**Drone dock for unattended outdoor inspection**

**Who and why**
- Operators of substations, solar farms and pipelines want daily flights without a pilot on site.
- The dock shelters one aircraft, releases it, takes it back, and charges, cools or warms it.

**Aircraft (given)**
- Up to 1.6 kg, with a flat belly 80 mm wide that holds the charging coil.
- The rotor blades are about 135 mm above the belly and stop in any position.
- It may touch down 80 mm off centre sideways. Lengthwise it steers itself.

**Targets**
- 5,000 docks a year.
- Dock without its footing: 40 kg at most, for two people to lift.
- Shut: within 700 x 700 mm in plan, plugs included. Open: 1.5 m wide at most.
- Ready for take-off within 15 s of the command, including a warning to bystanders.
- Whatever opens over the aircraft bears a person leaning on it with 150 N.
- Finger gaps to ISO 13854. Moving parts squeeze with no more than 150 N. An emergency stop is within reach at the front.

**Site**
- −20 to +45 °C, rain, dust and ice; IP55.
- Gusts of 40 m/s when shut.
- Ground water up to 150 mm deep. No concrete is poured on site.
- The dock measures wind and rain itself before each flight.

**Supply**
- 100–240 V mains, 1000 W at most, and wired network.
- After a mains failure it reports for 4 h and can still shut.

**Maker**
- A builder of electromechanical enclosures.
- Assembly is by hand with ordinary keys and drivers. Tools that last for years are acceptable, but there is no automatic assembly line.

## Design

Heights count from the underside of the base brackets. X runs to the right, Y to the rear.

**1. What sizes the dock**
- The aircraft weighs only 16 N. The larger loads are a person leaning on an open cover (150 N), gusts, and ice at the joints.
- A 40 m/s gust gives 960 Pa. On a side of 0.27 m² with a drag factor of 1.2 that is about 310 N.

**2. Two covers that tip outward**
- One lid hinged at the side would stand upright when open. Its free edge would reach 127 + 552 = 679 mm, nearly 300 mm above the landing slopes and close beside the rotors.
- Sliding roof halves would leave walls standing round the blades, and their rails would collect ice.
- Two covers hinged at x ±267, z 127 turn through 90° and leave nothing higher than about 412 mm.
- The wind gauge rides on the left cover, so no extra mast stands beside the pad. While the dock is open the gauge lies on its side and cannot measure. Wind is therefore judged before opening.

**3. The pad moves the aircraft, not a mechanism**
- Pushing bars would centre the aircraft in both directions, but they add drives that can freeze.
- Instead, two fixed wings form a trough with 47° slopes and a floor about 89 mm wide. The 80 mm belly ends within about 4 mm of centre, provided friction stays below tan 47° = 1.07, and below about tan 23.5° = 0.43 once its other edge stands on the floor.
- Nothing centres it lengthwise. That is left to the aircraft.
- The 220 W charging module sits directly under the 3 mm trough floor.

**4. One push rod for each cover**
- A motor on the hinge has only about 34 mm between the body wall and the inside of the shell. The motor is 32 mm across, so no further gear stage fits beside it.
- An electric rod at the rear (y 230) lies inside the body. On the left, a second rod in front would run through the switch cabinet.
- Need: a 5 kg cover, with all its weight taken at 0.3 m, asks 15 N m. The rod's lever is 47 mm when open, so that is about 320 N.
- Supply: the current limit allows 0.75 N m at the gearhead. Through a 1:1 spur pair and a Tr12x3 screw at 32% efficiency, 2π × 0.32 × 0.75 / 0.003 = 500 N.
- That gives 24 N m open and 37 N m shut, where the lever is 74 mm.
- At 310 rpm the rod moves 15.5 mm/s, so its 116 mm stroke takes 7.5 s.
- The double-row bearing has a static rating of 2.6 kN against 500 N of thrust. The screw locks itself, so there is no brake.

**5. Shutting the front from the rear**
- A 6061 bar of 490 x 30 x 16 mm ties the two hinge leaves of each cover together. Each 10 N m through it costs about 2 mm at the roof seam.
- The seam strip is therefore 9 mm thick for a nominal gap of 5.6 mm, so it can follow 3.4 mm, about 8 N m in each bar. What seals and gusts ask has to be worked out; if it is more, the front needs a latch.

**6. Fingers**
- A hard lower edge at z 116 would swing to under 10 mm from the side wall. The hard shell ends at z 143, and a 2 mm EPDM skirt carries the outline down.
- In normal travel the thrust limit is 50 N above the running thrust. With the greatest rod lever of 84 mm, and a finger 30 mm from the hinge, that is 50 × 84 / 30 = 140 N. Closer to the hinge it is more.
- The full 500 N is allowed only for the first 5° of opening, to break ice, and for the last 0.3° of closing, when the seam is under 6 mm.

**7. A metal frame inside a plastic skin**
- A load-bearing moulded body would creep at the hinges. Over 553 mm and 45 K it also grows about 1.2 mm more than aluminium.
- Loads go into a 3 mm floor, two 3 mm side frames and a 4 mm cross member, all in 5052. The hinge bases reach the frames through slots in the shell.
- The PC-ABS shell stands on four screw bosses, and its walls press on a foam seal. Its screws float by 1.4 mm each way.
- Each ASA cover shell is clamped to its beam by two middle screws only. Its other bosses slide in slots.

**8. Dry room, wet duct, cabin air**
- Outside air crosses from filter to filter through a hat-section duct, past the hot sink and the supply's sink.
- Cabin air runs in a sealed tub above it, past a heater, a fan and the cold sink.
- Four thermoelectric plates (280 W) join the two. A compressor would also cool, but the plates need no refrigerant circuit and fit between the sinks.
- Rain and condensate leave the tub by two hoses.

**9. Standing on site**
- Four precast piers of 210 mm lift the floor to 265 mm above ground. With 34 kg for the dock, taken low, they weigh 116 kg.
- Tipping moment in the gust is about 150 N m. The weight holds 1134 N × 0.283 m = 321 N m.

**10. Making, at 5,000 docks a year**
- Shells, liners, pad, tub and cabinet: injection moulded, with at least 0.6° draft on the main walls. Slides or later drilling make the side holes.
- Hinge bases, rod brackets and gear cases: die-cast A380, with bearing and pin bores cut afterwards.
- Sheet parts needed once per dock are mostly laser-cut. Brackets, side frames and beams, needed in greater number, are blanked.
- Hinge leaves: sawn from 6061 bar, milled and reamed.
- Flat seals: die-cut foam. Seals that follow the pad are foamed in moulds.
- The hours for hand assembly of about 20 docks each working day have yet to be worked out.

**11. Bought parts**
- Gear motors, lead screws, bearings, fans, thermoelectric plates, 28 V supply, 12 V 12 Ah battery, charging module, switchgear, emergency stop, cameras and piers.

**12. Cables**
- One 6 mm harness and two antenna leads pass each rear hinge close to its axis, in a bend that straightens as the cover opens.
- Every earth wire has its own stud.

**13. Assembly and service**
1. Fit studs, nuts and brackets to the floor.
2. Set the climate unit, then the side frames, battery and boards.
3. Hang the cross member with both arms.
4. Lower the body shell and screw it from below. Add hinges, filters and cabinet.
5. Screw down the pad with its charger and antennas.
6. Hang the finished covers, open them onto their stops and pin the rods.
7. Close the rear hatch, set the dock on its piers, and fit the wind gauge and plugs.

Filters pull out with the covers open. Without power, 39 turns on a 6 mm hexagon behind the hatch wind a cover through its travel.

**14. Check against the brief**

Two changes called for in this table are still missing from the model that follows. Both hold up its release, for the sake of fingers.

| Target | Verdict |
|---|---|
| Touchdown 80 mm off centre | Slopes catch the belly up to about 109 mm off; sliding to be tested |
| Blades at 135 mm | 15 mm above the wing crests. The modem box hangs 9 mm below blade height on the centre line, and must become shallower or move if a blade can stop there; to be tested with the aircraft |
| 40 kg | Not shown: 9 kg bought, about 18 kg metal and 11 kg mouldings, boards, cables and screws make 38 kg; to be weighed, and the steel brackets lightened if it is over |
| 700 x 700 mm shut | Met: 570 x 626 mm with plugs. Their cables loop out to about 745 mm; if the buyer counts them, the plugs must be angled |
| 1.5 m open | Met: 1.35 m, including the wind gauge |
| 15 s | Met: 3 s warning + 7.5 s |
| 150 N on an open cover | At the outer edge, with the cover's weight, about 65 N m puts 3 kN on each hinge stop if both share it, 23 MPa over 132 mm², or 46 MPa on one alone; frame and screws to be tested |
| Finger gaps, 150 N squeeze | The hard edge along the sides clears the wall by more than 25 mm. Elsewhere gaps do close, and the thrust limit protects: 140 N calculated in normal travel 30 mm from the hinge, to be tested; missed closer than 28 mm to the hinge, and in the first 5° of opening, where the rod may push with its full 500 N to break ice. A flexible guard that folds with each cover must keep fingers at least 30 mm from its hinge axis, yet let air through to the filters and come off when they are changed. Seals heated all through a frost must stay free of ice, so that the 50 N limit can hold in these 5° too; their power has to be worked out within the 1000 W, and opening with iced hinges and skirts has to be tested |
| Emergency stop at the front | Met: on the front wall, 0.46 m above ground, it cuts the supply of both drives |
| IP55, −20 to +45 °C | To be tested. A small slit beside the front gable seal lets splashes run off over the pad; if a jet does harm there, it must be closed. The cabin temperature that plates and heater hold has to be worked out |
| 40 m/s gust | Met for tipping: factor 2.1, or 1.3 if the roof also lifts with 960 Pa. Sliding, with 410 N on dock and piers, needs friction of 0.36, or 0.5 with that lift: to be tested on the site's ground, with heavier piers if it slips. Cover rattle to be tested |
| 150 mm of water, no poured concrete | Met: floor at 265 mm, on precast piers |
| Wind and rain measured | Met before opening, not while open |
| 1000 W | Branches total 30.5 A × 28 V = 854 W; this asks at least 86% efficiency of the supply, to be measured at 100 V. Of the seals, only the one at the roof seam has a heater, of 20 W; the heat for the other seals is not yet in this sum; it may run only while the thermoelectric plates are off, which frees their 280 W |
| 4 h without mains | 144 Wh, 80% used at 25 W, gives 4.6 h. The battery also feeds the drives, which then shut the covers at 40% speed; cold battery to be tested. At −20 °C a lead-acid battery gives only about half its charge, 58 Wh, which at 25 W would last about 2.3 h. Without mains, with the covers shut and no aircraft in flight, the controller must therefore turn off both cameras (3 W) and run radio module and modem (13 W) for one minute in ten, or at once for an alarm. That leaves 25 − 16 + 1.3 = 10.3 W, or 5.6 h. If an aircraft is still out and the first hour takes the full 25 W, 4 h need 25 + 3 × 10.3 = 56 Wh. That is within 3% of an assumed half charge, before ageing and the drives: not shown. Unless the cold battery gives more, it must be larger or kept warm |

design.py (build123d, millimetres) builds the pieces and their assembly, and ends with product, the parts list, where each made piece names the folder of its shop programs. Its other words: bodies: what moves as one, the first standing still; joins: how the copies of a body hold; joints: a tree, each at 0 in the pose drawn; stops: copies that meet at the end of a range; loops: pins that close a linkage; couples: gears, screws, belts and cables; cables: drawn only; order: each copy with the way it comes from, and how far; show: about six seconds of the product at work; slings: cloth or cord fast to two bodies; bends: pressed aside as the other moves; carries: the load of its use; yearly: how many are made in a year; spec: the ratings, loads, sizes and flows of such a product; drives: what moves each axis; tools: tool points with their payload. Part 1 of 5:

FILE: design.py
"""Drone dock with two side-opening covers, on four piers. Heights count from the underside of the base brackets."""
import math
from functools import cache

from build123d import *


DRAFT = 0.6
LEAN = math.tan(math.radians(DRAFT))
BODY_WALL, WALL, THIN = 3.5, 3, 2.5
PASS = {3: 3.4, 4: 4.5, 5: 5.5, 2.2: 2.6, 2.9: 3.4, 3.5: 4, 4.2: 4.8}  # clearance holes
WIDE_PASS = {3: 3.6, 4: 4.8}  # ISO 273 coarse, for screws that stand far apart in the moulded shell
PILOT = {2.2: 1.7, 2.9: 2.3, 3.5: 2.8, 4.2: 3.3}  # for thread-forming screws
CLINCH = {4: (5.4, 7.9, 2), 5: (6.4, 8.7, 2)}  # shank, body and height of self-clinching nuts
GASKET_T, GASKET_GAP = 1.5, 1  # the foam seals are of soft EPDM, 10 kPa at 30%
CORD, GROOVE = 1.5, 1.15  # O-rings and the depth of their grooves

# Piers and base brackets. The piers are precast concrete footings, set on site
PIER_W, PIER_H, PIER_R, PIER_ANCHOR = 210, 210, 45, 50
BRACKET_W, BRACKET_H, BRACKET_T, BRACKET_AT = 144, 55, 3, (195, 202)
BRACKET_SIDE_BOLTS, BRACKET_END_BOLTS, BRACKET_INNER_BOLT = [(60, -40), (60, 26)], [(-40, 60), (26, 60)], (-47, -47)
BRACKET_SHELL_BOLTS, FLOAT_HOLE = [(58, 45), (45, 58)], 7  # the shell's screws float by 1.4 each way
ANCHOR = 33
ANCHOR_DEPTH = 70

# Body
BODY_X, BODY_Y, BODY_CORNER, BODY_TOP = 249, 276.5, 9, 281.5
BODY_MOUTH = (436, 492)
PLINTH_X, PLINTH_CORNER, LEDGE_Z, LEDGE_ANGLE = 269.5, 25, 98, 30
FLOOR_T, FRAME_T, MEMBER_T, FRAME_Y, FRAME_Z = 3, 3, 4, 266, (65, 248)
FLOOR_Z = BRACKET_H + FLOOR_T
FRAME_GAP = 1  # the moulded shell stands clear of the metal frames
FRAME_N = -BODY_WALL - FRAME_GAP - FRAME_T
FLOOR_SEAL_W, FLOOR_SEAL_T, FLOOR_SEAL_GAP = 6, 3, 2
FLOOR_PLAY, SHELL_LIP = 1.2, 1.3  # the lip hangs outside the floor, so that the whole wall stands on the seal
FLOOR_TAB_W, FLOOR_TAB_L, FLOOR_TAB_PLAY = 12, 4, 0.3  # three tabs centre the shell and let it expand
VENT_D, VENT_THREAD, VENT_HEAD, FLOOR_VENT = 20, 9, (32, 12), (26, -5)  # M20 x 1.5; the lower vent looks through the top of a bracket
REAR_VENTS = [(-150, 263), (150, 263)]  # they let the battery's gas out at the top of the dry room
SILL_L, SILL_SCREWS = 240, [(-114, 0), (114, 0)]
SHAFT_X, SHAFT_T, SCREW_PAD = 246, 2.6, 0.9  # air shafts under the sills, and pads at small screws
FILTER_Z, FILTER_W, FILTER_H = 144, 136, 76
WINDOW_Z, WINDOW_W, WINDOW_H = 197, 34, 62
BOOT_W, BOOT_T, BOOT_FLANGE, LIP_PRESS = 41, 1.5, 1.1, 0.6
BLIND_Z, BLIND_W, BLIND_H = 264, 50, 15
BEZEL_SCREWS = [(u, v) for u in (-14, 14) for v in (-38, 43)]
GROMMET_AT, GROMMET_D = (180, 122), 18
HARNESS_BEND = 24  # radius at the hinge
LAMP_Z, LAMP_D, SWITCH_Z = 210, 10, 171
HATCH_Z, HATCH_W, HATCH_H = 140, 360, 110
HATCH_SCREWS = [(u, v) for u in (-170, 0, 170) for v in (-64, 64)]
PLATE_AT, PLATE_W, PLATE_H = (125, 128.5), 176, 107
PLATE_SCREWS = [(u, v) for u in (-83, 83) for v in (-48.5, 48.5)]
STOP_AT, STOP_TRAVEL = (130, 246), 4
STOP_HOLE, STOP_KEYWAY = 22.3, (3.2, 24.1)  # IEC 60947-5-1 panel hole
GUARD_T, GUARD_RING = 2.5, 30  # the guard's base, and the bore of its O-ring
EARTH_AT = (-99, -255)
BONDS, HATCH_BOND = [(-110, -215), (-110, -190), (-110, -165), (-110, -140), (-100, 245)], (60, -30)  # a stud each for mains, surge protector, rail, supply and hatch
TOOTHED_WASHER = (6.4, 11, 0.7)  # DIN 6798 A, drawn flat

# Landing pad
PAD_Z, PAD_SKIRT, TROUGH_Y, TROUGH_TOP_Y, TROUGH_DEPTH = 292, 7.5, 48, 108, 26
WING = [(20, 240), (152, 381), (182, 387), (246, 345), (262, 240)]
WING_X, WING_DIAGONAL, WING_DRAFT, WING_FOOT, WING_STEP, WING_PANEL_AT = 222, 344, 9, 244, 12, (74, 90)
GABLE_X, GABLE_Z = 64, 349
PAD_SCREWS = [(x, y, TROUGH_DEPTH * (y == 0)) for x in (-230, 230) for y in (-258, 0, 258)]  # x, y, drop
CAP_D, CAP_DEPTH, CAP_T, CAP_W, CAP_WING = 12, 8, 1.5, 18, 20
GRILLE_X, MARKER_AT, TROUGH_SEAM_X = 75, (223, 252), 207
WEEP_SLOTS = [(x, y) for x in (-68, 52) for y in (-42, 42)]
PAD_SPRUE, SPRUE_D = (-60, 0), 4
RETURN_VENTS = [(9.5 * k - 188, y) for k in range(7) for y in (-56, -77)]
RTK_Y, RTK_Z, RTK_SCREWS = 172, 355, [(-32, 0), (32, 0)]  # under the crests of the wings
CHARGER_X, CHARGER_Z, CHARGER_SCREWS = -10, 255, [(x, y) for x in (-40, 40) for y in (-32, 32)]

# Covers
COVER_X, COVER_Y, ROOF_Z, ROOF_EDGE, BLEND, SEAM = 285, 291.5, 459, 10, 12, 1
SIDE_Z, LEG_Z, ARCH_X, ARCH_SHOULDER, ARCH_TOP_X, ARCH_Z = 116, 102, 221, 270, 165, 353
SKIRT_X, SKIRT_Z, SKIRT_T, SKIRT_LAP = 250, 143, 2, 10  # below this the side of the cover is soft
FACET = [(543, 386), (497, 457)]  # x + y and z of the corner facet's foot and head
LINER_Z, LINER_Y, SHELF_X, STEP_X, APRON_X, LINER_FOOT, APRON_Z = 432, 258, 193, 236, 257, 294.5, 140
RIM_X, RIB, LIP_Z, COVER_SEAL_T = 2.8, 18, LINER_FOOT + THIN, 3.6
SEAM_SEAL_W, SEAM_SEAL_T = 6, 9
SIDE_SEAL_T, SEAT_X, SEAT_Z = 5.5, 250, 281  # the seal on the pad's skirt, and its seat in the liner
DRAIN_AT, DRAIN_D = (0, 251.5), 5
BEAM_X, BEAM_T = APRON_X + THIN, 3
ROOF_SCREWS = [(x, y) for x in (32, 92) for y in (-196, -105, 105, 196)] + [(32, 0)]
BEAM_ROWS, HORN_Y, HORN_EDGES, HORN_Z = (166, 224), (208.5, 251.5), (201, 259), 362
BEAM_FIXED = [(y, BEAM_ROWS[1]) for y in (-66, 66)]  # only these two screws clamp the beam; 45 K move them by 0.2
BEAM_SLIDING = [(s * y, z) for y, z in [(130, z) for z in BEAM_ROWS] + [(y, BEAM_ROWS[0]) for y in HORN_Y] for s in (-1, 1)]
BEAM_SCREWS, HORN_SCREWS = BEAM_FIXED + BEAM_SLIDING, [(s * y, HORN_Z) for s in (-1, 1) for y in HORN_Y]
BEAM_BOSS, BEAM_SLOT, HORN_SLOT, BEAM_PLAY, HORN_WASHER = 9, (12, 9.6), 10.4, 0.2, (4.3, 16, 1.5)  # 45 K move the outer bosses by 0.8 in their slots
TARGET_Z, TARGET_W, TARGET_H, TARGET_T, SENSOR_H = 177.5, 31, 35, 2, 8  # the steel flag lies 2.2 from the face of the cover sensor
SLANT = math.degrees(math.atan2(GABLE_Z - PAD_Z, GABLE_X))
EDGE_AT, EDGE_T, EDGE_SCREWS = (49, 327.5), 2.5, [(-16, 0), (16, 0)]
BROW_SCREWS = [(EDGE_AT[0] + u * math.cos(math.radians(SLANT)), EDGE_AT[1] - u * math.sin(math.radians(SLANT))) for u, _ in EDGE_SCREWS] + [(140, 318)]
BUMPER_AT, BUMPER_SCREWS = (205, 392), [(u, v) for u in (-32, 32) for v in (-20, 20)]
MODEM_X, MODEM_SCREWS = 154, [(x, y) for x in (-28, 28) for y in (-30, 30)]
CAMERA_X, CAMERA_SCREWS = 64, [(0, -10), (0, 10)]
PROBE_AT = (-60, 380)
LENS_Y, LENS_Z, LENS_W, LENS_H = 273, 344, 23, 52
LIGHT_AT, LIGHT_SCREWS = (253, -268, LENS_Z), [(0, -37), (0, 37)]
HUB_AT, HUB_SIZE, HUB_SCREWS = (266, 132, 362), (88, 64), [(-39, 0), (39, 0)]
WIND_X, WIND_Z, WIND_SCREWS = 200, 465, [(x, y) for x in (-20, 20) for y in (-20, 20)]
RAIN_AT, RAIN_D, RAIN_BOLTS, RAIN_FOOT_BOLTS, RAIN_H, RAIN_DOME = (197, 178), 143, 64, 40, 16, 15
MAST_H, HEAD_H, HEAD_SPIGOT, CUP_D, CUP_RADIUS, CUP_Z = 92, 13, 8, 42, 38, 124
MAST_CAMERA_Z, MAST_LAMP_Z, MAST_FLANGE = 66, 46, 4
MAST_RING, RAIN_RING = 41, 94  # bores of the O-rings
MAST_PANEL, MAST_RIB, NECK_D, NECK_H = (26, 84), (1.8, 66), 11, 4
WIND_BOARD_SCREWS = [(0, -11), (0, 11)]

# Hinges and arms
HINGE_X, HINGE_Y, HINGE_Z, SWING = 267, 230, 127, 90
PIN_D, BUSH_D, BUSH_L, BUSH_FLANGE, LEAF_W, LEAF_T = 8, 10, 7, (15, 1), 30, 16
LEAF_TAIL = 13  # swings up under the stop of the hinge base
HINGE_PLATE, HINGE_GASKET_T, HINGE_GAP = (58, 50), 3, 2
LEAF_L, LEAF_STEP, LEAF_FACE = 251, 10, BEAM_X + BEAM_T - HINGE_X  # the leaf runs up behind the liner
HINGE_GRIP, ARM_GRIP = 45.8, 18
HINGE_SCREWS = [(u, v) for u in (-20, 20) for v in (-17, 17)]
LEAF_SCREWS = [(u, v) for u in (-8, 8) for v in (22, 112)] + [(u, 243) for u in (-8, 8)]
TORSION_L, TORSION_Z, TORSION_SCREWS = 2 * HINGE_Y + LEAF_W, 314, [(0, -8), (0, 8)]  # of the same flat bar as the leaves
TORSION_HOLES = [(s * HINGE_Y + u, v) for s in (-1, 1) for u, v in TORSION_SCREWS]
ARM_Y, ARM_FOOT, ARM_TIP = HINGE_Y, (18, 228), (235, 205)
CLEVIS_SCREWS = [(u, v) for u in (-10, 10) for v in (-17, 17)]
FORK_SCREWS = [(u, v) for u in (-19, 19) for v in (-7, 7)]
MEMBER_SCREWS = [(x, z) for x in (-226, 226) for z in (216, 236)]
ARM_L = math.dist(ARM_FOOT, ARM_TIP)
ARM_TILT = math.degrees(math.atan2(ARM_FOOT[1] - ARM_TIP[1], ARM_TIP[0] - ARM_FOOT[0]))
STROKE = math.dist(ARM_FOOT, (HINGE_X + ARM_TIP[1] - HINGE_Z, HINGE_Z + HINGE_X - ARM_TIP[0])) - ARM_L
END_SWITCHES = (13, 13 + STROKE)  # along the tube
MODULE, TEETH, GEAR_FACE, GEAR_L, SET_SCREW_Z, FLAT, LEAD = 1, 32, 6, 17, 10, 3.5, 3
CENTRES = MODULE * TEETH
CASE_BACK, CASE_FACE, CASE_PLATE, CASE_BOSS, RETAINER_T = 13, 37, 4, 14.5, 1.5  # along the arm
SHOULDER_D, RETAINER_D, MOTOR_PILOT, HAND_HEX = 18, 27, 16, 6
CASE_PILOTS = [(-17.4, 0), (CENTRES + 17.4, 0), (CENTRES / 2, -17.4), (CENTRES / 2, 17.4)]
TUBE_W, TUBE_BORE, TUBE_L, GUIDE_L, GUIDE_SPIGOT = 30, 24, 141, 8, 8.5  # the spigot stops the rod 1.8 past its stroke
ROD_D, ROD_L, ROD_THREAD, ROD_PITCH, ROD_TAP, EYE_L = 20, 140, 16, 1.5, 14, 15
LEAD_SCREW_L, NUT_FLANGE = 138, 7  # the rod can draw in 2.7 past the shut pose to squeeze the seals; then the nut stops on the retainer
TUBE_Z, SHUTTER_W, SHUTTER_H, SHUTTER_T = CASE_FACE + CASE_BOSS, 46, 96, 4
SHUTTER_R, ARM_MIDDLE = TUBE_Z + TUBE_L + GUIDE_L + SHUTTER_T, ARM_TILT + 1.85  # the arm swings 4 degrees to each side of its middle
TUBE_SCREWS = [(x, y) for x in (-11.5, 11.5) for y in (-11.5, 11.5)]
CASE_SCREWS = [(x, y) for x in (-18, CENTRES + 18) for y in (-18, 18)]
MOTOR_SCREWS = [(CENTRES + x, y) for x in (-9.2, 9.2) for y in (-9.2, 9.2)]

# Cabinet, from the middle of its door
CABINET_AT, CABINET_W, CABINET_V, FLANGE_T = (-99, 187), 256, (-112, 93), 2
RECESS_W, RECESS_H, RECESS_N, BOX_W, BOX_H, BOX_N = 224, 126, -6.5, 196, 98, -99.5
CABINET_SCREWS = [(u, v) for u in (-121, 121) for v in (-89, 78.5)]
INLETS, INLET_D, INLET_SCREWS = [(-86, -85), (86, -85)], 20, [(-11, 11), (11, -11)]
DOOR_AXIS, DOOR_H, DOOR_PIN, DOOR_SWING = (-107, -2), 124, 2.5, 98
STAY_ON_PANEL, STAY_ON_DOOR, STAY_FOLD = (75, 42), (20, 44, -7.5), -62
LOCKS, LABELS = [(101.5, 52.5), (101.5, -52.5)], [(-56, -85), (56, -85)]
LOCK_PIN_N, LOCK_BOSS_N, LOCK_PUSH = -9.6, -4, 0.4  # the pin lies so deep in its detent
LOCK_SPRING_GAP = 0.5 + LOCK_PUSH
PANEL_N, PANEL_T, PANEL_SCREWS = BOX_N + 60, 1.5, [(-92, 30), (92, -36), (92, 36)]
RAIL_N, RAIL_SCREWS, RAIL_EARTH = BOX_N + 7.5, [(-70, 0), (70, 0)], (-45, 0)  # EN 60715 rail 35 x 7.5
POLE_W, POLE_H, POLE_SHOULDER, POLE_NOSE, POLE_TOGGLE = 18, 85, 44, 68, 78  # DIN 43880 modules, from the face of the rail
SWITCHGEAR = {"surge": (-70, 36), "breaker": (-38.4, 27), "mains": (-6.5, 36), "battery": (35.5, 27), "network": (80.5, 18)}
TERMINALS = [(-15, 32), (3, 32)]
STRIP_AT, STRIP_BOARD_N, STRIP_SCREWS = (60, -5), PANEL_N - 13.5, [(0, -37), (0, 39)]
KEYS, USB_C, USB_A, LAMPS = [(-2, 29), (-2, 19), (-2, 8)], (-3, -9), (-3, -25), [(6, -4 - 8 * k) for k in range(4)]
USB_C_SIZE, USB_A_SIZE = (3.2, 9, 7.5), (5.7, 13.1, 13)  # the shells of the upright sockets
USB_WELL, USB_WELL_FLOOR = (7.4, 13.2), 5.5  # takes the 6.5 x 12.35 body of a USB-C plug, down to this height over the board
WIRE_N, WIRE_WINDOWS, WIRE_WINDOW_N = RAIL_N + 18, [(-38, 100), (54.5, 67)], RAIL_N + 32  # terminals, and the open ways over and under them
CABINET_HOLES = [(STRIP_AT[0], v) for v in (24, -26)]  # for the service board's leads

# Climate unit, supply and boards
DUCT_X, DUCT_Y, DUCT_Z, DUCT_T = 233.4, 72, 186, 2
DUCT_TOP = DUCT_Z + DUCT_T
DUCT_SCREWS = [(x, y) for x in (-224, 34, 224) for y in (-87, 87)]
BRIM_Y, BRIM_Z, BRIM_SEAL_Y, BRIM_SEAL_W = 94, FLOOR_Z + FLOOR_SEAL_GAP, 78, 8
DUCT_DRAINS = [(x, y) for x in (-205, -120, 0, 96, 190) for y in (-66, 66)]
PELTIER, PELTIER_T, PELTIER_GAP, PASTE, COLD_BLOCK = 40, 4, 5, 0.1, 9.7
STACK_W, STACK_L, FACE_STOCK = 2 * PELTIER, 2 * PELTIER + PELTIER_GAP, 0.5  # the faces that carry heat are milled flat to 0.025
STACK_SCREWS = [(s * PELTIER / 2, y) for y in (-50, 50, 0) for s in (-1, 1)]  # each Peltier plate lies between two screws
CUT_OUT_AT, HOT_PROBE_AT = (-65, 40), (65, 40)
HOT_L, HOT_BASE, HOT_FIN, HOT_PITCH, HOT_HEIGHT, HOT_COUNT = 150, 12, 0.8, 4, 68, 33
COLD_L, COLD_W, COLD_H, COLD_BASE = 110, 114, 38, 6
COLD_Z, STACK_BUSH = DUCT_Z + PELTIER_T + COLD_BLOCK + 3 * PASTE, (6, 3.5)
BULKHEAD_X, BULKHEAD_SCREWS, FAN_Z = 120, [(134, -50), (134, 50)], 142
TUB_X, TUB_Y, TUB_Z, TUB_T, TUB_RIM, TUB_DRAFT = (-194, 114), 63, 257, 2, 8, 1
TUB = [(x, y, 10) for x, y in ((TUB_X[0], -92), (-122, -92), (-100, -TUB_Y), (TUB_X[1], -TUB_Y), (TUB_X[1], TUB_Y), (TUB_X[0], TUB_Y))]
TUB_RIDGE, TUB_FALL, TUB_GASKET_T, TUB_GASKET_GAP = 197, 0.02, 4, 2.7
TUB_SCREWS, TUB_DRAINS = [(x, y) for x in (-175, 95) for y in (-45, 45)], [(TUB_X[0] + 8, 0), (TUB_X[1] - 8, 0)]
HOSE_BORE, HOSE_D, SPIGOT_Z = 10, 14, 174
TUB_GROMMETS, TUB_GROMMET_D = [(112, -14), (-80, -14)], 16
INNER_FAN_X, INNER_FAN_SIZE = -80, (60, 25)
FAN_LEAD, FAN_LEAD_D = (140, 56), 11
HEATER_X, HEATER_Z, HEATER_SCREWS = -110, 208, [(0, -49), (0, 49)]
RADIO_X, RADIO_SCREWS = 180, [(0, -44), (0, 44)]
SUPPLY_AT, SUPPLY_SIZE, SUPPLY_SCREWS = (-95, 124), (216, 115, 41), [(u, v) for u in (-114, 114) for v in (-45, 45)]
SUPPLY_SINK_U, SINK_SCREWS = -37, [(x, y) for x in (-30, 30) for y in (-50, 50)]
FUSES_AT, FUSES_SIZE, FUSES_SCREWS = (-110, 150), (60, 40, 28), [(-38, 0), (38, 0)]
BAFFLE_SCREWS = [(-64.5, 0), (64.5, 0)]
FLOOR_DRAINS, VALVE_D = [(-40, -150), (60, 103)], 10
BATTERY_AT, BATTERY, STRAP_X, STRAP_W = (89, -170), (98, 151, 95), 64, 20
FLOOD_AT = (200, -112)
BOARD_T, STANDOFF_H = 1.6, 16
BOARDS = {"main": ((-10, 170), 150, 110), "drive": ((150, 170), 110, 80), "climate": ((-165, 170), 110, 90)}
SOCKETS = {  # keyed headers on the boards
    "main": {"supply": (-52, -44), "battery": (52, -44), "backup": (67, -24), "service": (-18, 47), "radio": (4, -47), "flood": (26, -47), "climate": (-66, 10), "lamp": (-66, -22), "drive": (66, 10), "charger": (66, 26), "left": (-45, 47), "right": (45, 47), "probe": (66, -6)},
    "drive": {"supply": (-32, -30), "backup": (-41, -28), "stop": (32, -30), "main": (-48, 8), "right motor": (30, 29), "left motor": (-30, 29), "right arm": (10, 33), "left arm": (-10, 33), "right cover": (9, -34), "left cover": (-9, -34)},
    "climate": {"supply": (-34, -30), "peltier": (-10, -30), "heater": (12, -30), "outer fan": (26, -30), "inner fan": (38, -30), "main": (47, 18), "air probe": (16, 38), "cold probe": (26, 38), "hot probe": (36, 38)},
    "cover": {"harness": (0, -23), "video": (-15, -23), "light": (-30, 22), "heater": (32, 22), "first": (-12, 24), "second": (14, 24), "third": (-30, -20), "fourth": (32, -20)},
    "light": {"lead": (0, 27)}, "service": {"lead": (0, 29), "usb": (5, -21)}, "wind": {"lead": (-9, 0)},
}

ADD, CUT, KEEP = Mode.ADD, Mode.SUBTRACT, Mode.INTERSECT
HALF_TURN = Rot(0, 0, 180)
FLIP = Rot(180, 0, 0)
FRONT = Plane((0, -BODY_Y, 0), (1, 0, 0), (0, -1, LEAN))
REAR = Plane((0, BODY_Y, 0), (-1, 0, 0), (0, 1, LEAN))
RIGHT = Plane((BODY_X, 0, 0), (0, 1, 0), (1, 0, LEAN))
LEFT = Plane((-BODY_X, 0, 0), (0, -1, 0), (-1, 0, LEAN))
SIDES = [(RIGHT, 1), (LEFT, -1)]
SUPPLY = Plane((SUPPLY_AT[0], -DUCT_Y - DUCT_T, SUPPLY_AT[1]), (1, 0, 0), (0, -1, 0))
FUSES = Plane((FUSES_AT[0], DUCT_Y + DUCT_T, FUSES_AT[1]), (-1, 0, 0), (0, 1, 0))  # faces the rear hatch
TUB_REAR = Plane((0, TUB_Y + TUB_T, TUB_Z), (-1, 0, 0), (0, 1, -math.tan(math.radians(TUB_DRAFT))))
HANDS = [(Location(), 1), (HALF_TURN, -1)]
QUARTERS = [(1, 1), (-1, 1), (-1, -1), (1, -1)]
SILLS = [Plane(t * Pos(BODY_X, 0, LEDGE_Z) * Rot(0, LEDGE_ANGLE, 0) * Pos(11.5, 0, 0) * Rot(0, 0, 90)) for t, _ in HANDS]
HINGE_ON_WALL = RIGHT.to_local_coords(Vector(HINGE_X, 0, HINGE_Z))
HINGE_H, HINGE_SPIGOT = HINGE_ON_WALL.Z - HINGE_GAP, HINGE_GAP + BODY_WALL + FRAME_GAP


# ---------------------------------------------------------------- features

def level(z):
    return Plane.XY.offset(z)


def across(x):
    return Plane.YZ.offset(x)


def on(plane, u=0, v=0, n=0):
    return Plane(plane.location * Pos(u, v, n))


def shifted(points, u, v=0):
    return [(a + u, b + v) for a, b in points]


def ring(radius, count, start=0):
    return [(radius * math.cos(a), radius * math.sin(a)) for a in (math.radians(start + 360 * k / count) for k in range(count))]


def square(pitch):
    return [(a * pitch / 2, b * pitch / 2) for a, b in QUARTERS]


def octagon(x, y, corner):
    return [(x, corner - y), (x, y - corner), (x - corner, y), (corner - x, y), (-x, y - corner), (-x, corner - y), (corner - x, -y), (x - corner, -y)]


def both_sides(half):
    return half + [(-u, *rest) for u, *rest in reversed(half) if u]


def raise_on(plane, sketch, depth, taper, mode, places=((0, 0),)):
    """Extrudes a sketch from a plane at each place; a negative depth goes behind the plane, and a taper narrows away from it."""
    with BuildPart() as feature:
        extrude(sketch, abs(depth), dir=(0, 0, 1), taper=taper)
    solid = feature.part if depth > 0 else feature.part.mirror(Plane.XY)
    add([solid.moved(plane.location * Pos(u, v)) for u, v in places], mode=mode)


def slab(plane, w, h, depth, at=((0, 0),), r=0, taper=0, mode=ADD):
    with BuildSketch() as s:
        RectangleRounded(w, h, r) if r else Rectangle(w, h)
    raise_on(plane, s.sketch, depth, taper, mode, at)


def disc(plane, d, depth, at=((0, 0),), taper=0, mode=ADD):
    with BuildPart() as feature:
        base = (Align.CENTER, Align.CENTER, Align.MIN)
        Cone(d / 2, d / 2 - abs(depth) * math.tan(math.radians(taper)), abs(depth), align=base) if taper else Cylinder(d / 2, abs(depth), align=base)
    add([feature.part.moved(plane.location * Pos(u, v) * Rot(180 * (depth < 0), 0, 0)) for u, v in at], mode=mode)


def holes(plane, d, depth, at=((0, 0),), taper=0):
    disc(plane, d, depth, at, taper, CUT)


def outline(points, grow=0):
    """A polygon; a third number at a point rounds that corner."""
    if sum(p[0] * q[1] - q[0] * p[1] for p, q in zip(points, points[1:] + points[:1])) < 0:
        points = points[::-1]
    with BuildSketch() as s:
        Polygon(*[p[:2] for p in points], align=None)
        for u, v, r in (p for p in points if len(p) > 2):
            fillet(s.vertices().sort_by_distance((u, v, 0))[0], r)
        if grow:
            offset(amount=grow, kind=Kind.INTERSECTION)
    return s.sketch


def prism(plane, points, depth, grow=0, taper=0, mode=ADD):
    raise_on(plane, outline(points, grow), depth, taper, mode)


def through(plane, points, length=700, grow=0, mode=ADD):
    prism(plane.offset(-length / 2), points, length, grow, mode=mode)


def turned(points, mode=ADD):
    """Revolves a profile of (radius, z) about Z."""
    revolve(outline(points).moved(Plane.XZ.location), Axis.Z, mode=mode)


def folded(line, t):
    """The section of a sheet along its middle line, bent at an inside radius of one thickness."""
    ways = [(Vector(b) - Vector(a)).normalized() for a, b in zip(line, line[1:])]
    left, right = [], []
    for p, a, b in zip(line, ways[:1] + ways, ways + ways[-1:]):
        out = Vector(-a.Y - b.Y, a.X + b.X) * (t / 2 / (1 + a.dot(b)))
        turn = a.cross(b).Z
        for side, s in ((left, 1), (right, -1)):
            side.append((p[0] + s * out.X, p[1] + s * out.Y) + ((t if s * turn > 0 else 2 * t,) if abs(turn) > 1e-6 else ()))
    return right + left[::-1]


def ear(height, radius, root):
    """A lug's outline: straight flanks from its root to a round end about (0, height)."""
    slope = math.atan2(root, height) - math.asin(radius / math.hypot(root, height))
    tip = root - (height + radius) * math.tan(slope)
    return [(-root, 0), (root, 0), (tip, height + radius, radius - 0.5), (-tip, height + radius, radius - 0.5)]


def lead_in(plane, d, size=0.4, at=((0, 0),)):
    """Chamfers the mouth of a bore that runs behind the plane."""
    holes(plane, d + 2 * size, -size - 0.2, at, 45)


def mouths(plane, width):
    """Both faces of a piece that lies evenly about an upright plane, each looking outward."""
    return [face.offset(width / 2) for face in (plane, plane.rotated((0, 0, 180)))]


def round_roots(builder, z, radius):
    """Blends all that stands on the level face at z."""
    fillet([e for f in builder.faces().filter_by(Plane.XY) if abs(f.center().Z - z) < 1e-3 for w in f.inner_wires() for e in w.edges()], radius)


def board_screws(name):
    (x, y), w, h = BOARDS[name]
    return [(x + a * (w / 2 - 5), y + b * (h / 2 - 5)) for a, b in QUARTERS]


def bracket_bolts(bolts):
    return [(a * (BRACKET_AT[0] + u), b * (BRACKET_AT[1] + v)) for a, b in QUARTERS for u, v in bolts]


FRAME_BOLTS = bracket_bolts(BRACKET_SIDE_BOLTS)
FLOOR_BOLTS = bracket_bolts(BRACKET_END_BOLTS + [BRACKET_INNER_BOLT])
SHELL_BOLTS = bracket_bolts(BRACKET_SHELL_BOLTS[:1])
FLOOR_VENT_AT = (BRACKET_AT[0] + FLOOR_VENT[1], -BRACKET_AT[1] - FLOOR_VENT[0])
STANDOFFS = [p for name in BOARDS for p in board_screws(name)]
STRAP_SCREWS = [(BATTERY_AT[0] + s * STRAP_X, BATTERY_AT[1]) for s in (-1, 1)]
FLOOR_STUDS = BULKHEAD_SCREWS + BAFFLE_SCREWS + DUCT_SCREWS + [FLOOD_AT] + STRAP_SCREWS
DUCT_STUDS, SUPPLY_SINK_SCREWS = shifted(RADIO_SCREWS, RADIO_X), shifted(SINK_SCREWS, SUPPLY_SINK_U)
PELTIERS = [(a * (PELTIER + 0.2) / 2, b * (PELTIER + PELTIER_GAP) / 2) for a, b in QUARTERS]
OUTER_FAN_SCREWS, INNER_FAN_SCREWS = square(71.5), square(50)  # 80 and 60 mm fan frames


# ---------------------------------------------------------------- brackets and frame

def bracket_plate():
    h = BRACKET_W / 2
    prism(Plane.XY, [(-h, -h, 8), (h - 18, -h, 3), (h, 18 - h, 3), (h, h - 24, 3), (h - 24, h, 3), (18 - h, h, 3), (-h, h - 18, 3)], BRACKET_T)


def make_bracket_foot():
    with BuildPart() as p:
        bracket_plate()
        holes(Plane.XY, 8, BRACKET_T, BRACKET_SIDE_BOLTS + BRACKET_END_BOLTS + BRACKET_SHELL_BOLTS + [(41, -40), (-40, 41)])
        holes(Plane.XY, 26, BRACKET_T, [BRACKET_INNER_BOLT])
        with BuildSketch():
            with Locations((ANCHOR, ANCHOR)):
                SlotOverall(44, 11, rotation=-45)
        extrude(amount=BRACKET_T, mode=CUT)
    return p.part


def make_bracket_wall():
    h = BRACKET_W / 2 - 3.5
    with BuildPart() as p:
        prism(Plane.XY, folded([(h, 16 - h), (h - 16, -h), (-h, -h), (-h, h - 16), (16 - h, h)], BRACKET_T), BRACKET_H - 2 * BRACKET_T)
    return p.part


def make_bracket_top():
    with BuildPart() as p:
        bracket_plate()
        holes(Plane.XY, PASS[5], BRACKET_T, BRACKET_SIDE_BOLTS + BRACKET_END_BOLTS + [BRACKET_INNER_BOLT])
        holes(Plane.XY, FLOAT_HOLE, BRACKET_T, BRACKET_SHELL_BOLTS)
        holes(Plane.XY, VENT_HEAD[0] + 2, BRACKET_T, [FLOOR_VENT])
    return p.part


def floor_outline():
    shaft, end, r = SHAFT_X + FLOOR_SEAL_W / 2, (SILL_L - FLOOR_SEAL_W) / 2, FLOOR_SEAL_W + 0.5
    half = [(PLINTH_X - PLINTH_CORNER, -BODY_Y, r), (PLINTH_X, PLINTH_CORNER - BODY_Y, r), (PLINTH_X, -end, r), (shaft, -end, 1.5)]
    return both_sides(half + [(u, -v, r) for u, v, r in reversed(half)])


def make_floor():
    with BuildPart() as p:
        prism(Plane.XY, floor_outline(), FLOOR_T)
        slab(Plane.XY, 2 * (PLINTH_X + FLOOR_TAB_L), FLOOR_TAB_W, FLOOR_T, r=1)
        slab(Plane.XY, FLOOR_TAB_W, 2 * FLOOR_TAB_L, FLOOR_T, [(0, BODY_Y)], r=1)
        holes(Plane.XY, PASS[5], FLOOR_T, FRAME_BOLTS)
        holes(Plane.XY, CLINCH[5][0], FLOOR_T, FLOOR_BOLTS)
        holes(Plane.XY, 4.2, FLOOR_T, STANDOFFS)
        holes(Plane.XY, 4, FLOOR_T, FLOOR_STUDS)
        holes(Plane.XY, VALVE_D, FLOOR_T, FLOOR_DRAINS)
        holes(Plane.XY, 6, FLOOR_T, [EARTH_AT] + BONDS)
        holes(Plane.XY, FLOAT_HOLE, FLOOR_T, SHELL_BOLTS)
        holes(Plane.XY, VENT_D + 0.4, FLOOR_T, [FLOOR_VENT_AT])
        holes(Plane.XY, HOSE_D + 2, FLOOR_T, TUB_DRAINS)
        slab(Plane.XY, 20, 3.5, FLOOR_T, DUCT_DRAINS, r=1.5, mode=CUT)
    return p.part


def make_floor_seal():  # lies on the floor's edge, under the rebate of the shell
    with BuildPart() as p:
        prism(Plane.XY, floor_outline(), FLOOR_SEAL_T)
        prism(Plane.XY, floor_outline(), FLOOR_SEAL_T, -FLOOR_SEAL_W, mode=CUT)
    return p.part


def make_side_frame():
    middle = FRAME_N + FRAME_T / 2
    foot = FLOOR_Z + FRAME_T / 2
    top = RIGHT.from_local_coords((0, FRAME_Z[0] + 5, middle))
    with BuildPart() as p:
        y = FRAME_Y - FRAME_T / 2
        prism(Plane(on(RIGHT, 0, FRAME_Z[0]).origin, RIGHT.z_dir, RIGHT.y_dir), folded([(-31, -y), (middle, -y), (middle, y), (-31, y)], FRAME_T), FRAME_Z[1] - FRAME_Z[0])
        for start in (-240, 148):
            prism(Plane.XZ.offset(start), folded([(top.X, top.Z), (top.X + (top.Z - foot) * LEAN, foot), (PLINTH_X - 7, foot)], FRAME_T), 92)
        slab(RIGHT, FILTER_W, FILTER_H, -8, [(0, FILTER_Z)], r=8, mode=CUT)
        holes(RIGHT, LAMP_D + 4, -8, [(0, LAMP_Z)])
        holes(level(FLOOR_Z), CLINCH[5][0], FRAME_T, [q for q in FRAME_BOLTS if q[0] > 0])
        holes(Plane.XZ.offset(-FRAME_Y), PASS[5], 2 * FRAME_Y, [q for q in MEMBER_SCREWS if q[0] > 0])
        for s in (-1, 1):
            slab(RIGHT, BOOT_W + 3, WINDOW_H + 2, -8, [(s * ARM_Y, WINDOW_Z)], r=7, mode=CUT)
            holes(RIGHT, CLINCH[5][0], -8, shifted(HINGE_SCREWS, s * HINGE_Y, HINGE_ON_WALL.Y))
            holes(RIGHT, GROMMET_D + 6, -8, [(s * GROMMET_AT[0], GROMMET_AT[1])])
    return p.part


def make_cross_member():
    y = FRAME_Y - FRAME_T - MEMBER_T / 2
    with BuildPart() as p:
        through(Plane.YZ, folded([(y, 206), (y, 255), (y - 22, 255)], MEMBER_T), 470)
        slab(level(244), 54, 60, 20, [(s * 235, y) for s in (-1, 1)], mode=CUT)  # room for the shutters
        back = Plane.XZ.offset(-FRAME_Y)
        holes(back, CLINCH[5][0], 8, MEMBER_SCREWS)
        holes(back, PASS[5], 8, shifted(FORK_SCREWS, 0, ARM_FOOT[1]))
    return p.part


FORK_H, FORK_BACK = 28, FRAME_Y - FRAME_T - MEMBER_T - ARM_Y
FORK = both_sides([(27, -8.8, 1), (27, -3.8, 1), (4, -3.8, 1), (4, 3.8, 1), (27, 3.8, 1), (27, 8.8, 1), (5, 8.8, 2), (5, FORK_BACK - 8, 2), (26, FORK_BACK - 8, 1), (26, FORK_BACK, 1)])


def make_arm_fork():
    with BuildPart() as p:
        through(Plane.XY, FORK, FORK_H)
        holes(Plane.XZ.offset(-10), PIN_D, 20, [(-ARM_FOOT[0], 0), (ARM_FOOT[0], 0)])
        holes(Plane.XZ.offset(-FORK_BACK), 5, 8, FORK_SCREWS)
    return p.part


# ---------------------------------------------------------------- body and pad

def deck(z, bottom=0):
    """All below the line of the pad, seen from the side: level at z, with the trough's dip."""
    return both_sides([(TROUGH_Y, z - TROUGH_DEPTH), (TROUGH_TOP_Y, z), (400, z), (400, bottom)])


def tower(inset, height=320, mode=ADD):
    prism(Plane.XY, octagon(BODY_X, BODY_Y, BODY_CORNER), height, -inset, DRAFT, mode)


@cache
def body_skin(inset):
    fall = math.tan(math.radians(LEDGE_ANGLE))
    with BuildPart() as p:
        prism(Plane.XY, octagon(PLINTH_X, BODY_Y, PLINTH_CORNER), 120, -inset, DRAFT)
        through(Plane.XZ, both_sides([(BODY_X - 25, LEDGE_Z + 25 * fall), (BODY_X + 40, LEDGE_Z - 40 * fall), (BODY_X + 40, -10)]), grow=-inset, mode=KEEP)
        tower(inset)
        through(Plane.YZ, deck(BODY_TOP, BRACKET_H - 2 * inset), grow=-inset, mode=KEEP)
    return p.part


def air_shafts():
    """Walls that part the air way under each sill from the dry room, and the bosses that stand on the floor."""
    depth = FLOOR_Z + FLOOR_SEAL_GAP - LEDGE_Z
    with BuildPart() as p:
        for s in (-1, 1):
            slab(level(LEDGE_Z), SHAFT_T, SILL_L + SHAFT_T, depth, [(s * SHAFT_X, 0)], taper=DRAFT)
            slab(level(LEDGE_Z), 22, SHAFT_T, depth, [(s * (SHAFT_X + 11), y) for y in (-SILL_L / 2, SILL_L / 2)], taper=DRAFT)
        disc(level(LEDGE_Z), 9.6, FLOOR_Z - LEDGE_Z, SHELL_BOLTS, DRAFT)
        holes(level(FLOOR_Z), PILOT[4.2], 34, SHELL_BOLTS, 0.5)
        add(body_skin(1), mode=KEEP)
    return p.part


def cabinet_opening(plane, depth):
    slab(plane, RECESS_W + 6, RECESS_H + 6, depth, r=4.5, mode=CUT)
    holes(plane, INLET_D + 1, depth, INLETS)
    holes(plane, 5, depth, [q for at in INLETS for q in shifted(INLET_SCREWS, *at)])


def floor_rebate(mode):
    prism(level(BRACKET_H), octagon(PLINTH_X, BODY_Y, PLINTH_CORNER), FLOOR_T + FLOOR_SEAL_GAP, FLOOR_PLAY, DRAFT, mode)
    notch = FLOOR_TAB_W + FLOOR_TAB_PLAY
    slab(level(BRACKET_H), notch, notch, FLOOR_T + 0.5, [(-PLINTH_X, 0), (PLINTH_X, 0), (0, BODY_Y)], taper=DRAFT, mode=mode)


def shell_foot():
    """The wall flares at its foot into a drip lip round the floor"""
    plan, height = octagon(PLINTH_X, BODY_Y, PLINTH_CORNER), FLOOR_T + FLOOR_SEAL_GAP + 1
    prism(level(BRACKET_H), plan, height, FLOOR_PLAY + SHELL_LIP, DRAFT)
    prism(level(BRACKET_H + height), plan, 8, FLOOR_PLAY + SHELL_LIP - height * LEAN, 30)


def stop_hole(plane, depth):
    width, height = STOP_KEYWAY
    holes(plane, STOP_HOLE, depth)
    slab(plane, width, height - STOP_HOLE / 2, depth, [(0, (height - STOP_HOLE / 2) / 2)], mode=CUT)


def make_body_shell():
    with BuildPart() as p:
        add(body_skin(0))
        shell_foot()
        add(body_skin(BODY_WALL), mode=CUT)
        floor_rebate(CUT)
        add(air_shafts())
        slab(level(200), *BODY_MOUTH, 100, r=20, mode=CUT)
        for x, y, drop in PAD_SCREWS:
            disc(level(BODY_TOP - drop - 1), 10, -10, [(x, y)], 1)
            holes(level(BODY_TOP - drop), 5, -12, [(x, y)])
        cabinet = on(FRONT, *CABINET_AT, 1)
        cabinet_opening(cabinet, -5)
        holes(cabinet, 6, -5, CABINET_SCREWS)
        stop_hole(on(FRONT, *STOP_AT, 1), -5)
        slab(on(FRONT, *PLATE_AT), PLATE_W + 4, PLATE_H + 4, 0.8, r=8, taper=10)  # the bead round the rating plate
        slab(on(FRONT, *PLATE_AT, 0.8), PLATE_W + 1.2, PLATE_H + 1.2, -0.8, r=6.6, taper=10, mode=CUT)
        disc(on(FRONT, *PLATE_AT), 8, SCREW_PAD, PLATE_SCREWS, 10)
        holes(on(FRONT, *PLATE_AT, 1), PILOT[2.2], -5, PLATE_SCREWS)
        slab(on(REAR, 0, HATCH_Z, 1), HATCH_W / 2 - 15, HATCH_H, -5, [(s * (HATCH_W + 30) / 4, 0) for s in (-1, 1)], r=10, mode=CUT)
        holes(on(REAR, 0, HATCH_Z, 1), 6, -5, HATCH_SCREWS)
        holes(REAR.offset(1), VENT_D + 0.4, -5, REAR_VENTS)
        for (wall, hand), sill in zip(SIDES, SILLS):
            side = wall.offset(1)
            slab(side, FILTER_W + 6, FILTER_H + 6, -5, [(0, FILTER_Z)], r=11, mode=CUT)
            bezel = shifted(BEZEL_SCREWS, hand * ARM_Y, WINDOW_Z)
            disc(wall, 8, SCREW_PAD, bezel, 10)
            holes(side, 4, -5, bezel + shifted(BEZEL_SCREWS[::2], -hand * ARM_Y, WINDOW_Z))
            slab(side, BOOT_W + 0.4, WINDOW_H, -5, [(hand * ARM_Y, WINDOW_Z)], r=6, mode=CUT)
            slab(wall, BLIND_W, BLIND_H, 0.8, [(hand * ARM_Y, BLIND_Z)], r=2, taper=10)
            slab(side, 12, 10.4, -5, [q for s in (-1, 1) for q in shifted(HINGE_SCREWS, s * HINGE_Y, HINGE_ON_WALL.Y)], r=5, mode=CUT)  # slots for the hinges' spigots
            holes(side, GROMMET_D, -5, [(hand * GROMMET_AT[0], GROMMET_AT[1])])
            holes(side, 6, -5, [(-hand * ARM_Y, SWITCH_Z)])
            slab(level(70), 12, SILL_L - 26, 40, [(hand * (BODY_X + 10), 0)], r=3, taper=1, mode=CUT)
            disc(sill.offset(0.5 - BODY_WALL), 8, -SCREW_PAD - 0.5, SILL_SCREWS, 45)
            holes(sill.offset(1), PILOT[2.2], -6, SILL_SCREWS)
        holes(on(LEFT, 0, LAMP_Z, 1), LAMP_D + 0.2, -5)
    return p.part


@cache
def wing(inset):
    """One of the two slopes between which the aircraft slides into place."""
    with BuildPart() as p:
        through(Plane.YZ, WING + [(WING[-1][0], 220), (WING[0][0], 220)], grow=-inset)
        prism(level(WING_FOOT), both_sides([(WING_X, 0), (WING_X, WING_DIAGONAL - WING_X), (50, WING_DIAGONAL - 50)]), 150, -inset, WING_DRAFT, KEEP)
        fillet([e for e in p.edges() if e.bounding_box().max.Z > PAD_Z], 14 - inset)
        prism(level(WING_FOOT), both_sides([(WING_DIAGONAL + 4 - y - x, y) for x, y in ((20, 130), (0, 140), (0, 250))]), PAD_Z + WING_STEP - WING_FOOT - inset, -inset, WING_DRAFT)
    return p.part


@cache
def pad_skin(inset):
    with BuildPart() as p:
        tower(inset)
        through(Plane.YZ, deck(PAD_Z, 200), grow=-inset, mode=KEEP)
        for feature in (wing(inset), gable(inset)):
            add([feature, feature.mirror(Plane.XZ)])
    return p.part


@cache
def gable(inset):
    rise = GABLE_Z - PAD_Z
    with BuildPart() as p:
        through(Plane.XZ, [(-1.3 * GABLE_X, PAD_Z - 0.3 * rise), (1.3 * GABLE_X, PAD_Z - 0.3 * rise), (0, GABLE_Z + 1, 5)], grow=-inset)
        tower(inset, 360, KEEP)
        split(bisect_by=Plane.XZ.offset(232), keep=Keep.TOP)
    return p.part


def pad_ribs():
    """They press on the gaskets of air tub and inner fan, and two baffles turn the air through the fins."""
    foot, height = TUB_Z + TUB_GASKET_GAP, 60
    with BuildPart() as p:
        prism(level(foot + height), TUB, -height, TUB_RIM / 2 + 0.6 + height * LEAN, DRAFT)
        prism(level(foot), TUB, height, TUB_RIM / 2 - 0.6, DRAFT, CUT)
        slab(level(foot + 30), 1.8, 2 * TUB_Y + TUB_RIM + 0.6, -30, [(INNER_FAN_X, 0)], taper=DRAFT)
        slab(level(foot + 30), 2.2, 21, -50, [(CHARGER_X, s * (TUB_Y - 13)) for s in (-1, 1)], taper=DRAFT)
        add(pad_skin(1), mode=KEEP)
    return p.part


def make_landing_pad():
    with BuildPart() as p:
        add(pad_skin(0))
        add(pad_skin(WALL), mode=CUT)
        through(Plane.YZ, deck(PAD_Z - PAD_SKIRT), mode=CUT)
        add(pad_ribs())
        for x, y, drop in PAD_SCREWS:
            disc(level(PAD_Z - drop - 1), CAP_D + 5, BODY_TOP + 1 - PAD_Z, [(x, y)], 1)
            holes(level(PAD_Z - drop), CAP_D, -CAP_DEPTH, [(x, y)], 1)
            holes(level(PAD_Z - drop), WIDE_PASS[4], -12, [(x, y)])
        trough = PAD_Z - TROUGH_DEPTH
        slab(level(trough + 1), 13, 9, -5, [(GRILLE_X + 15.5 * (i - 1.5), 11.5 * (k - 2.5)) for i in range(4) for k in range(6)], taper=1, mode=CUT)  # supply vent
        slab(level(trough + 49), 7.5, 18, -53, RETURN_VENTS, taper=1, mode=CUT)
        slab(level(trough + 1), 20, 2.5, -5, WEEP_SLOTS, r=1, taper=1, mode=CUT)  # like the vents, they open into the air tub only
        slab(level(trough), 1, 86, -0.4, [(s * TROUGH_SEAM_X, 0) for s in (-1, 1)], taper=10, mode=CUT)
        slab(level(trough), 38, 2.5, -0.5, [(0, 4 * k) for k in range(-2, 3)], taper=10, mode=CUT)
        disc(level(trough - WALL), SPRUE_D, -1.3, [PAD_SPRUE])  # what is left of the sprue
        holes(level(trough - WALL - 1.3), SPRUE_D - 0.1, 1.15, [PAD_SPRUE], 59)
        antennas = [q for s in (-1, 1) for q in shifted(RTK_SCREWS, 0, s * RTK_Y)]
        disc(level(RTK_Z + 28.3), 7.5, -26.8, antennas, DRAFT)
        holes(level(RTK_Z + 1.5), PILOT[3.5], 24, antennas, 0.5)
        bosses = shifted(CHARGER_SCREWS, CHARGER_X)
        disc(level(trough - 1), 7.5, CHARGER_Z + 1 - trough, bosses, 1)
        holes(level(CHARGER_Z), PILOT[3.5], 8.5, bosses)
    return p.part


def make_pad_gasket():
    with BuildPart() as p:
        tower(0.5)
        tower(6, mode=CUT)
        through(Plane.YZ, deck(PAD_Z - PAD_SKIRT + 1.3), mode=KEEP)
        through(Plane.YZ, deck(BODY_TOP, -10), mode=CUT)
    return p.part


def rim_of_pad(grow):
    with BuildPart() as p:
        through(Plane.YZ, deck(PAD_Z, 200 + grow), grow=grow)
        add([gable(-grow), gable(-grow).mirror(Plane.XZ)])
    return p.part


def make_cover_seal():
    """Runs over the gables, where the brows come down on it, and along the pad's skirt, where the liners meet it squarely and the trough drains over it."""
    with BuildPart() as sides:
        tower(-SIDE_SEAL_T)
        tower(0, mode=CUT)
        through(Plane.YZ, deck(PAD_Z), mode=KEEP)
        through(Plane.YZ, deck(PAD_Z - PAD_SKIRT + 0.5, -10), mode=CUT)
    with BuildPart() as p:
        tower(-SIDE_SEAL_T, 360)
        slab(Plane.XY, 600, 2 * BODY_Y - 18, 360, taper=DRAFT, mode=CUT)
        add(rim_of_pad(COVER_SEAL_T), mode=KEEP)
        add(rim_of_pad(0), mode=CUT)
        add(sides.part)
        slab(Plane.XY, 600, 2 * BODY_Y - 6, 360, taper=DRAFT, mode=KEEP)
    return p.part


def cap(head):
    """A thin hollow plug under a soft head, which peels up by its edge."""
    with BuildPart() as p:
        prism(Plane.XY, [(u, v, 1.5) for u, v in head], CAP_T)
        disc(Plane.XY, CAP_D + 0.2, -5, taper=1)
        holes(level(-5), CAP_D - 2.6, 5, taper=2)
    return p.part


def make_screw_cap():
    with BuildPart() as p:
        add(cap(square(CAP_W)))
        slab(level(CAP_T), CAP_W - 4, CAP_W - 4, 0.5, r=1, taper=10)
    return p.part


def make_corner_cap():
    r = CAP_D / 2 + 0.2
    return cap([(r, r), (-CAP_WING, r), (-CAP_WING, -r), (-r, -r), (-r, -CAP_WING), (r, -CAP_WING)])


def make_corner_marker():
    with BuildPart() as p:
        prism(Plane.XY, [(0, -130, 1), (0, -16, 1), (-16, 0, 1), (-130, 0, 1)], 0.3)
    return p.part


def make_wing_panel():
    with BuildPart() as p:
        prism(Plane.XY, [(-34, -18, 17), (22, -18, 2), (34, 0, 2), (22, 18, 2), (-34, 18, 17)], 1)
    return p.part


def make_sill_grille():
    with BuildPart() as p:
        slab(Plane.XY, SILL_L, 21, 1, r=3)
        slab(Plane.XY, 10, 11, 1, [(13 * (k - 7.5), 0) for k in range(16)], r=1, mode=CUT)
        holes(Plane.XY, PASS[2.2], 1, SILL_SCREWS)
    return p.part


FILTER_FACE, FILTER_HOOK, FILTER_TAB = 6, FRAME_N, (16, 8, 2)
FILTER_CATCHES = [(-1, 40, 0), (1, 12, 1.2)]  # side, width and setback of the foot hook and of the latch

def make_filter_frame():
    with BuildPart() as p:
        slab(Plane.XY, FILTER_W + 12, FILTER_H + 12, FILTER_FACE, r=14, taper=2)
        slab(Plane.XY, FILTER_W + 8, FILTER_H + 8, FILTER_FACE - 2, r=12, taper=2, mode=CUT)
        slab(level(3), FILTER_W - 14, FILTER_H - 16, 4, r=7, mode=CUT)
        for s, width, back in FILTER_CATCHES:  # each under a window for the mould's steel
            v = FILTER_H / 2 - 0.1
            arm, tip = v - back, FILTER_HOOK - 3.2 - 2 * back
            through(Plane.YZ, [(s * a, n) for a, n in ((arm - 1.4, 4.5), (arm - 1.15, tip), (arm - 0.3, tip), (v + 0.8, FILTER_HOOK - 1.1), (v + 0.8, FILTER_HOOK - 0.7), (arm, FILTER_HOOK + 0.1 + back), (arm - 0.15, 4.5))], width)
            slab(level(4), width + 2, 2.5 + back, 3, [(0, s * (v + 1.1 - back / 2))], mode=CUT)
        slab(level(FILTER_FACE - FILTER_TAB[2]), *FILTER_TAB, [(0, FILTER_H / 2 + 8.5)], r=2)  # pulled here, the filter tips out over the open cover's edge
        holes(level(FILTER_FACE), 3.5, -FILTER_TAB[2], [(0, FILTER_H / 2 + 9)])
        disc(level(4.5), 3, -8.5, [(s * (FILTER_W / 2 - 1.6), v) for s in (-1, 1) for v in (-20, 20)], 0.6)  # locating pegs
    return p.part


def make_filter_seal():  # lines the shell's opening against the frame
    with BuildPart() as p:
        slab(Plane.XY, FILTER_W + 8.2, FILTER_H + 8.2, 4, r=12.1)
        slab(Plane.XY, FILTER_W, FILTER_H, 4, r=8, mode=CUT)
    return p.part


def make_filter_mesh():
    with BuildPart() as p:
        slab(Plane.XY, FILTER_W - 7, FILTER_H - 7, 1, r=8)
    return p.part


def window_plate(t, hole):
    slab(Plane.XY, 56, 98, t, [(0, 5)], r=5)
    holes(Plane.XY, hole, t, BEZEL_SCREWS)


def make_window_bezel():
    with BuildPart() as p:
        window_plate(1.5, PASS[3])
        slab(Plane.XY, WINDOW_W, WINDOW_H, 1.5, r=10, mode=CUT)
    return p.part


FOOT_IN_WINDOW = on(RIGHT, ARM_Y, WINDOW_Z).to_local_coords(Vector(ARM_FOOT[0], ARM_Y, ARM_FOOT[1]))
BOOT_LIP = FOOT_IN_WINDOW + Vector(0, 0, SHUTTER_R - 3).rotate(Axis.X, ARM_MIDDLE + DRAFT)


@cache
def boot_skin(inset):
    """A sleeve that rises from the window, and thins to a lip that presses on the shutter."""
    w, h = BOOT_W - 2 * inset, WINDOW_H - 0.4 - 2 * inset
    with BuildPart() as p:
        with BuildSketch(level(BOOT_FLANGE)):
            RectangleRounded(w, h, 6 - inset)
        for share, less in ((0, 0), (0.75, 0), (1, 0.2 - 0.35 * inset)):
            with BuildSketch(Plane(Pos(BOOT_LIP * share) * Rot(share * (ARM_MIDDLE + DRAFT), 0, 0))):
                RectangleRounded(w - 2 * less, h - 2 * less, 6 - inset - less)
        loft(ruled=True)
    return p.part


def make_rod_boot():  # presses on the shutter at every angle of the arm, and drains out through the window
    with BuildPart() as p:
        window_plate(BOOT_FLANGE, 8.2)
        add(boot_skin(0))
        add(boot_skin(BOOT_T), mode=CUT)
        holes(across(-BOOT_W), 2 * (SHUTTER_R - LIP_PRESS), 2 * BOOT_W, [(FOOT_IN_WINDOW.Y, FOOT_IN_WINDOW.Z)])
    return p.part


def make_rear_hatch():
    with BuildPart() as p:
        slab(Plane.XY, HATCH_W + 24, HATCH_H + 34, 2, r=10)
        holes(Plane.XY, WIDE_PASS[4], 2, HATCH_SCREWS)
        holes(Plane.XY, 6, 2, [HATCH_BOND])
    return p.part


def make_hatch_gasket():
    with BuildPart() as p:
        slab(Plane.XY, HATCH_W + 22, HATCH_H + 32, GASKET_T, r=9)
        slab(Plane.XY, HATCH_W, HATCH_H, GASKET_T, r=10, mode=CUT)
        holes(Plane.XY, 6, GASKET_T, HATCH_SCREWS)
    return p.part


def make_rating_plate():
    with BuildPart() as p:
        slab(Plane.XY, PLATE_W, PLATE_H, 1, r=6)
        holes(Plane.XY, PASS[2.2], 1, PLATE_SCREWS)
    return p.part


def make_stop_guard():
    with BuildPart() as p:
        disc(Plane.XY, 68, 32, taper=1)
        holes(level(32), 63.5, GUARD_T - 32, taper=0.6)
        through(Plane.XZ, both_sides([(23, 0), (21, 32, 6)]), mode=KEEP)
        turned(ring_groove(GUARD_RING), CUT)
        stop_hole(Plane.XY, GUARD_T)
    return p.part


# ---------------------------------------------------------------- covers

@cache
def cover_skin(inset):
    """The right cover's outer body, running on past the seam and below the lower edge."""
    diagonal = Plane((0, 0, 0), (1, 1, 0), (1, -1, 0))
    (foot, low), (head, high) = [(d / math.sqrt(2), z) for d, z in FACET]
    with BuildPart() as p:
        section = both_sides([(COVER_Y, 0), (COVER_Y, ROOF_Z - ROOF_EDGE), (COVER_Y - ROOF_EDGE, ROOF_Z)])
        prism(across(-60), section, 360, 60 * LEAN - inset, DRAFT)
        through(Plane.XZ, [(-80, 40), (COVER_X, 40), (COVER_X, ROOF_Z - 14), (COVER_X - 42, ROOF_Z + 28), (-80, ROOF_Z + 28)], grow=-inset, mode=KEEP)
        for plane in (diagonal, diagonal.rotated((0, 0, -90))):
            through(plane, [(-400, 0), (foot, 0), (foot, low), (2 * head - foot, 2 * high - low), (-400, 2 * high - low)], 1000, -inset, KEEP)
        fillet([e for e in p.edges() if e.center().X > -50 and e.center().Z > 60], BLEND - inset)
    return p.part


COVER_EDGE = [(SEAM, ARCH_Z), (ARCH_TOP_X, ARCH_Z, 18), (ARCH_X, ARCH_SHOULDER, 18), (ARCH_X, LEG_Z, 6), (SKIRT_X, LEG_Z), (SKIRT_X, SKIRT_Z), (COVER_X + 20, SKIRT_Z)]
SKIRT_EDGE = [(SKIRT_X, LEG_Z), (COVER_X - 4, SIDE_Z), (COVER_X + 20, SIDE_Z)]


def roof(x, drop=0):
    return ROOF_Z - x * LEAN - drop


def ceiling(x):
    return LINER_Z - x * LEAN


def cover_shell(roof_screws):
    """What both shells share, drawn for the right one."""
    add(cover_skin(0))
    add(cover_skin(WALL), mode=CUT)
    through(Plane.XZ, COVER_EDGE + [(COVER_X + 20, 500), (SEAM, 500)], mode=KEEP)
    slab(across(COVER_X), LENS_W / math.sqrt(2) + 0.8, LENS_H + 0.8, -35, [(-LENS_Y, LENS_Z)], r=4, taper=DRAFT, mode=CUT)
    for x in sorted({x for x, _ in roof_screws}):
        row = [q for q in roof_screws if q[0] == x]
        seat = ceiling(x - 4) + THIN
        disc(level(roof(x, 2)), 7.6, seat - roof(x, 2), row, DRAFT)
        holes(level(seat), PILOT[3.5], 20, row, 0.5)
    for start, seat, d, places in ((COVER_X - 2, BEAM_X + BEAM_T, 4.2, BEAM_FIXED), (COVER_X - 2, HUB_AT[0], 2.9, shifted(HUB_SCREWS, *HUB_AT[1:]))):
        disc(across(start), 2 * d + 0.6, seat - start, places, DRAFT)
        holes(across(seat), PILOT[d], start - seat - 1, places, 0.5)
    add([sliding_boss().moved(Pos(COVER_X - WALL, y, z) * Rot(0, -90, 0)) for y, z in BEAM_SLIDING + HORN_SCREWS])
    add(light_bosses())
    for y in (-180, -76, 76):  # stiffening ribs
        slab(across(COVER_X - 2), 2, 150, -9, [(y, 345)], taper=1)


@cache
def sliding_boss():
    """Reaches through a slot of the beam and takes its screw's grip; the beam slides between its two webs and the liner or washer"""
    height = COVER_X - WALL - BEAM_X
    with BuildPart() as p:
        slab(Plane.XY, 25, 12, -1)
        disc(Plane.XY, BEAM_BOSS, height, taper=DRAFT)
        round_roots(p, 0, 0.8)
        slab(Plane.XY, 22, 1.8, height - BEAM_T - BEAM_PLAY, taper=DRAFT)
        holes(level(height), PILOT[4.2], -height, taper=0.5)
    return p.part


def make_cover_skirt():
    """The lower edge swings toward the body as the cover opens. It folds over a finger, and the hard shell stays 25 clear (ISO 13854)."""
    top = SKIRT_Z + SKIRT_LAP
    with BuildPart() as p:
        for outer, inner, foot, head in ((0, SKIRT_T, 0, SKIRT_Z), (0, WALL + SKIRT_T, SKIRT_Z - 3, SKIRT_Z), (WALL, WALL + SKIRT_T, SKIRT_Z, top)):
            with BuildPart():
                add(cover_skin(outer))
                add(cover_skin(inner), mode=CUT)
                slab(level(foot), 700, 700, head - foot, mode=KEEP)
        through(Plane.XZ, SKIRT_EDGE + [(SKIRT_EDGE[-1][0], top), (SKIRT_X, top)], mode=KEEP)
    return p.part
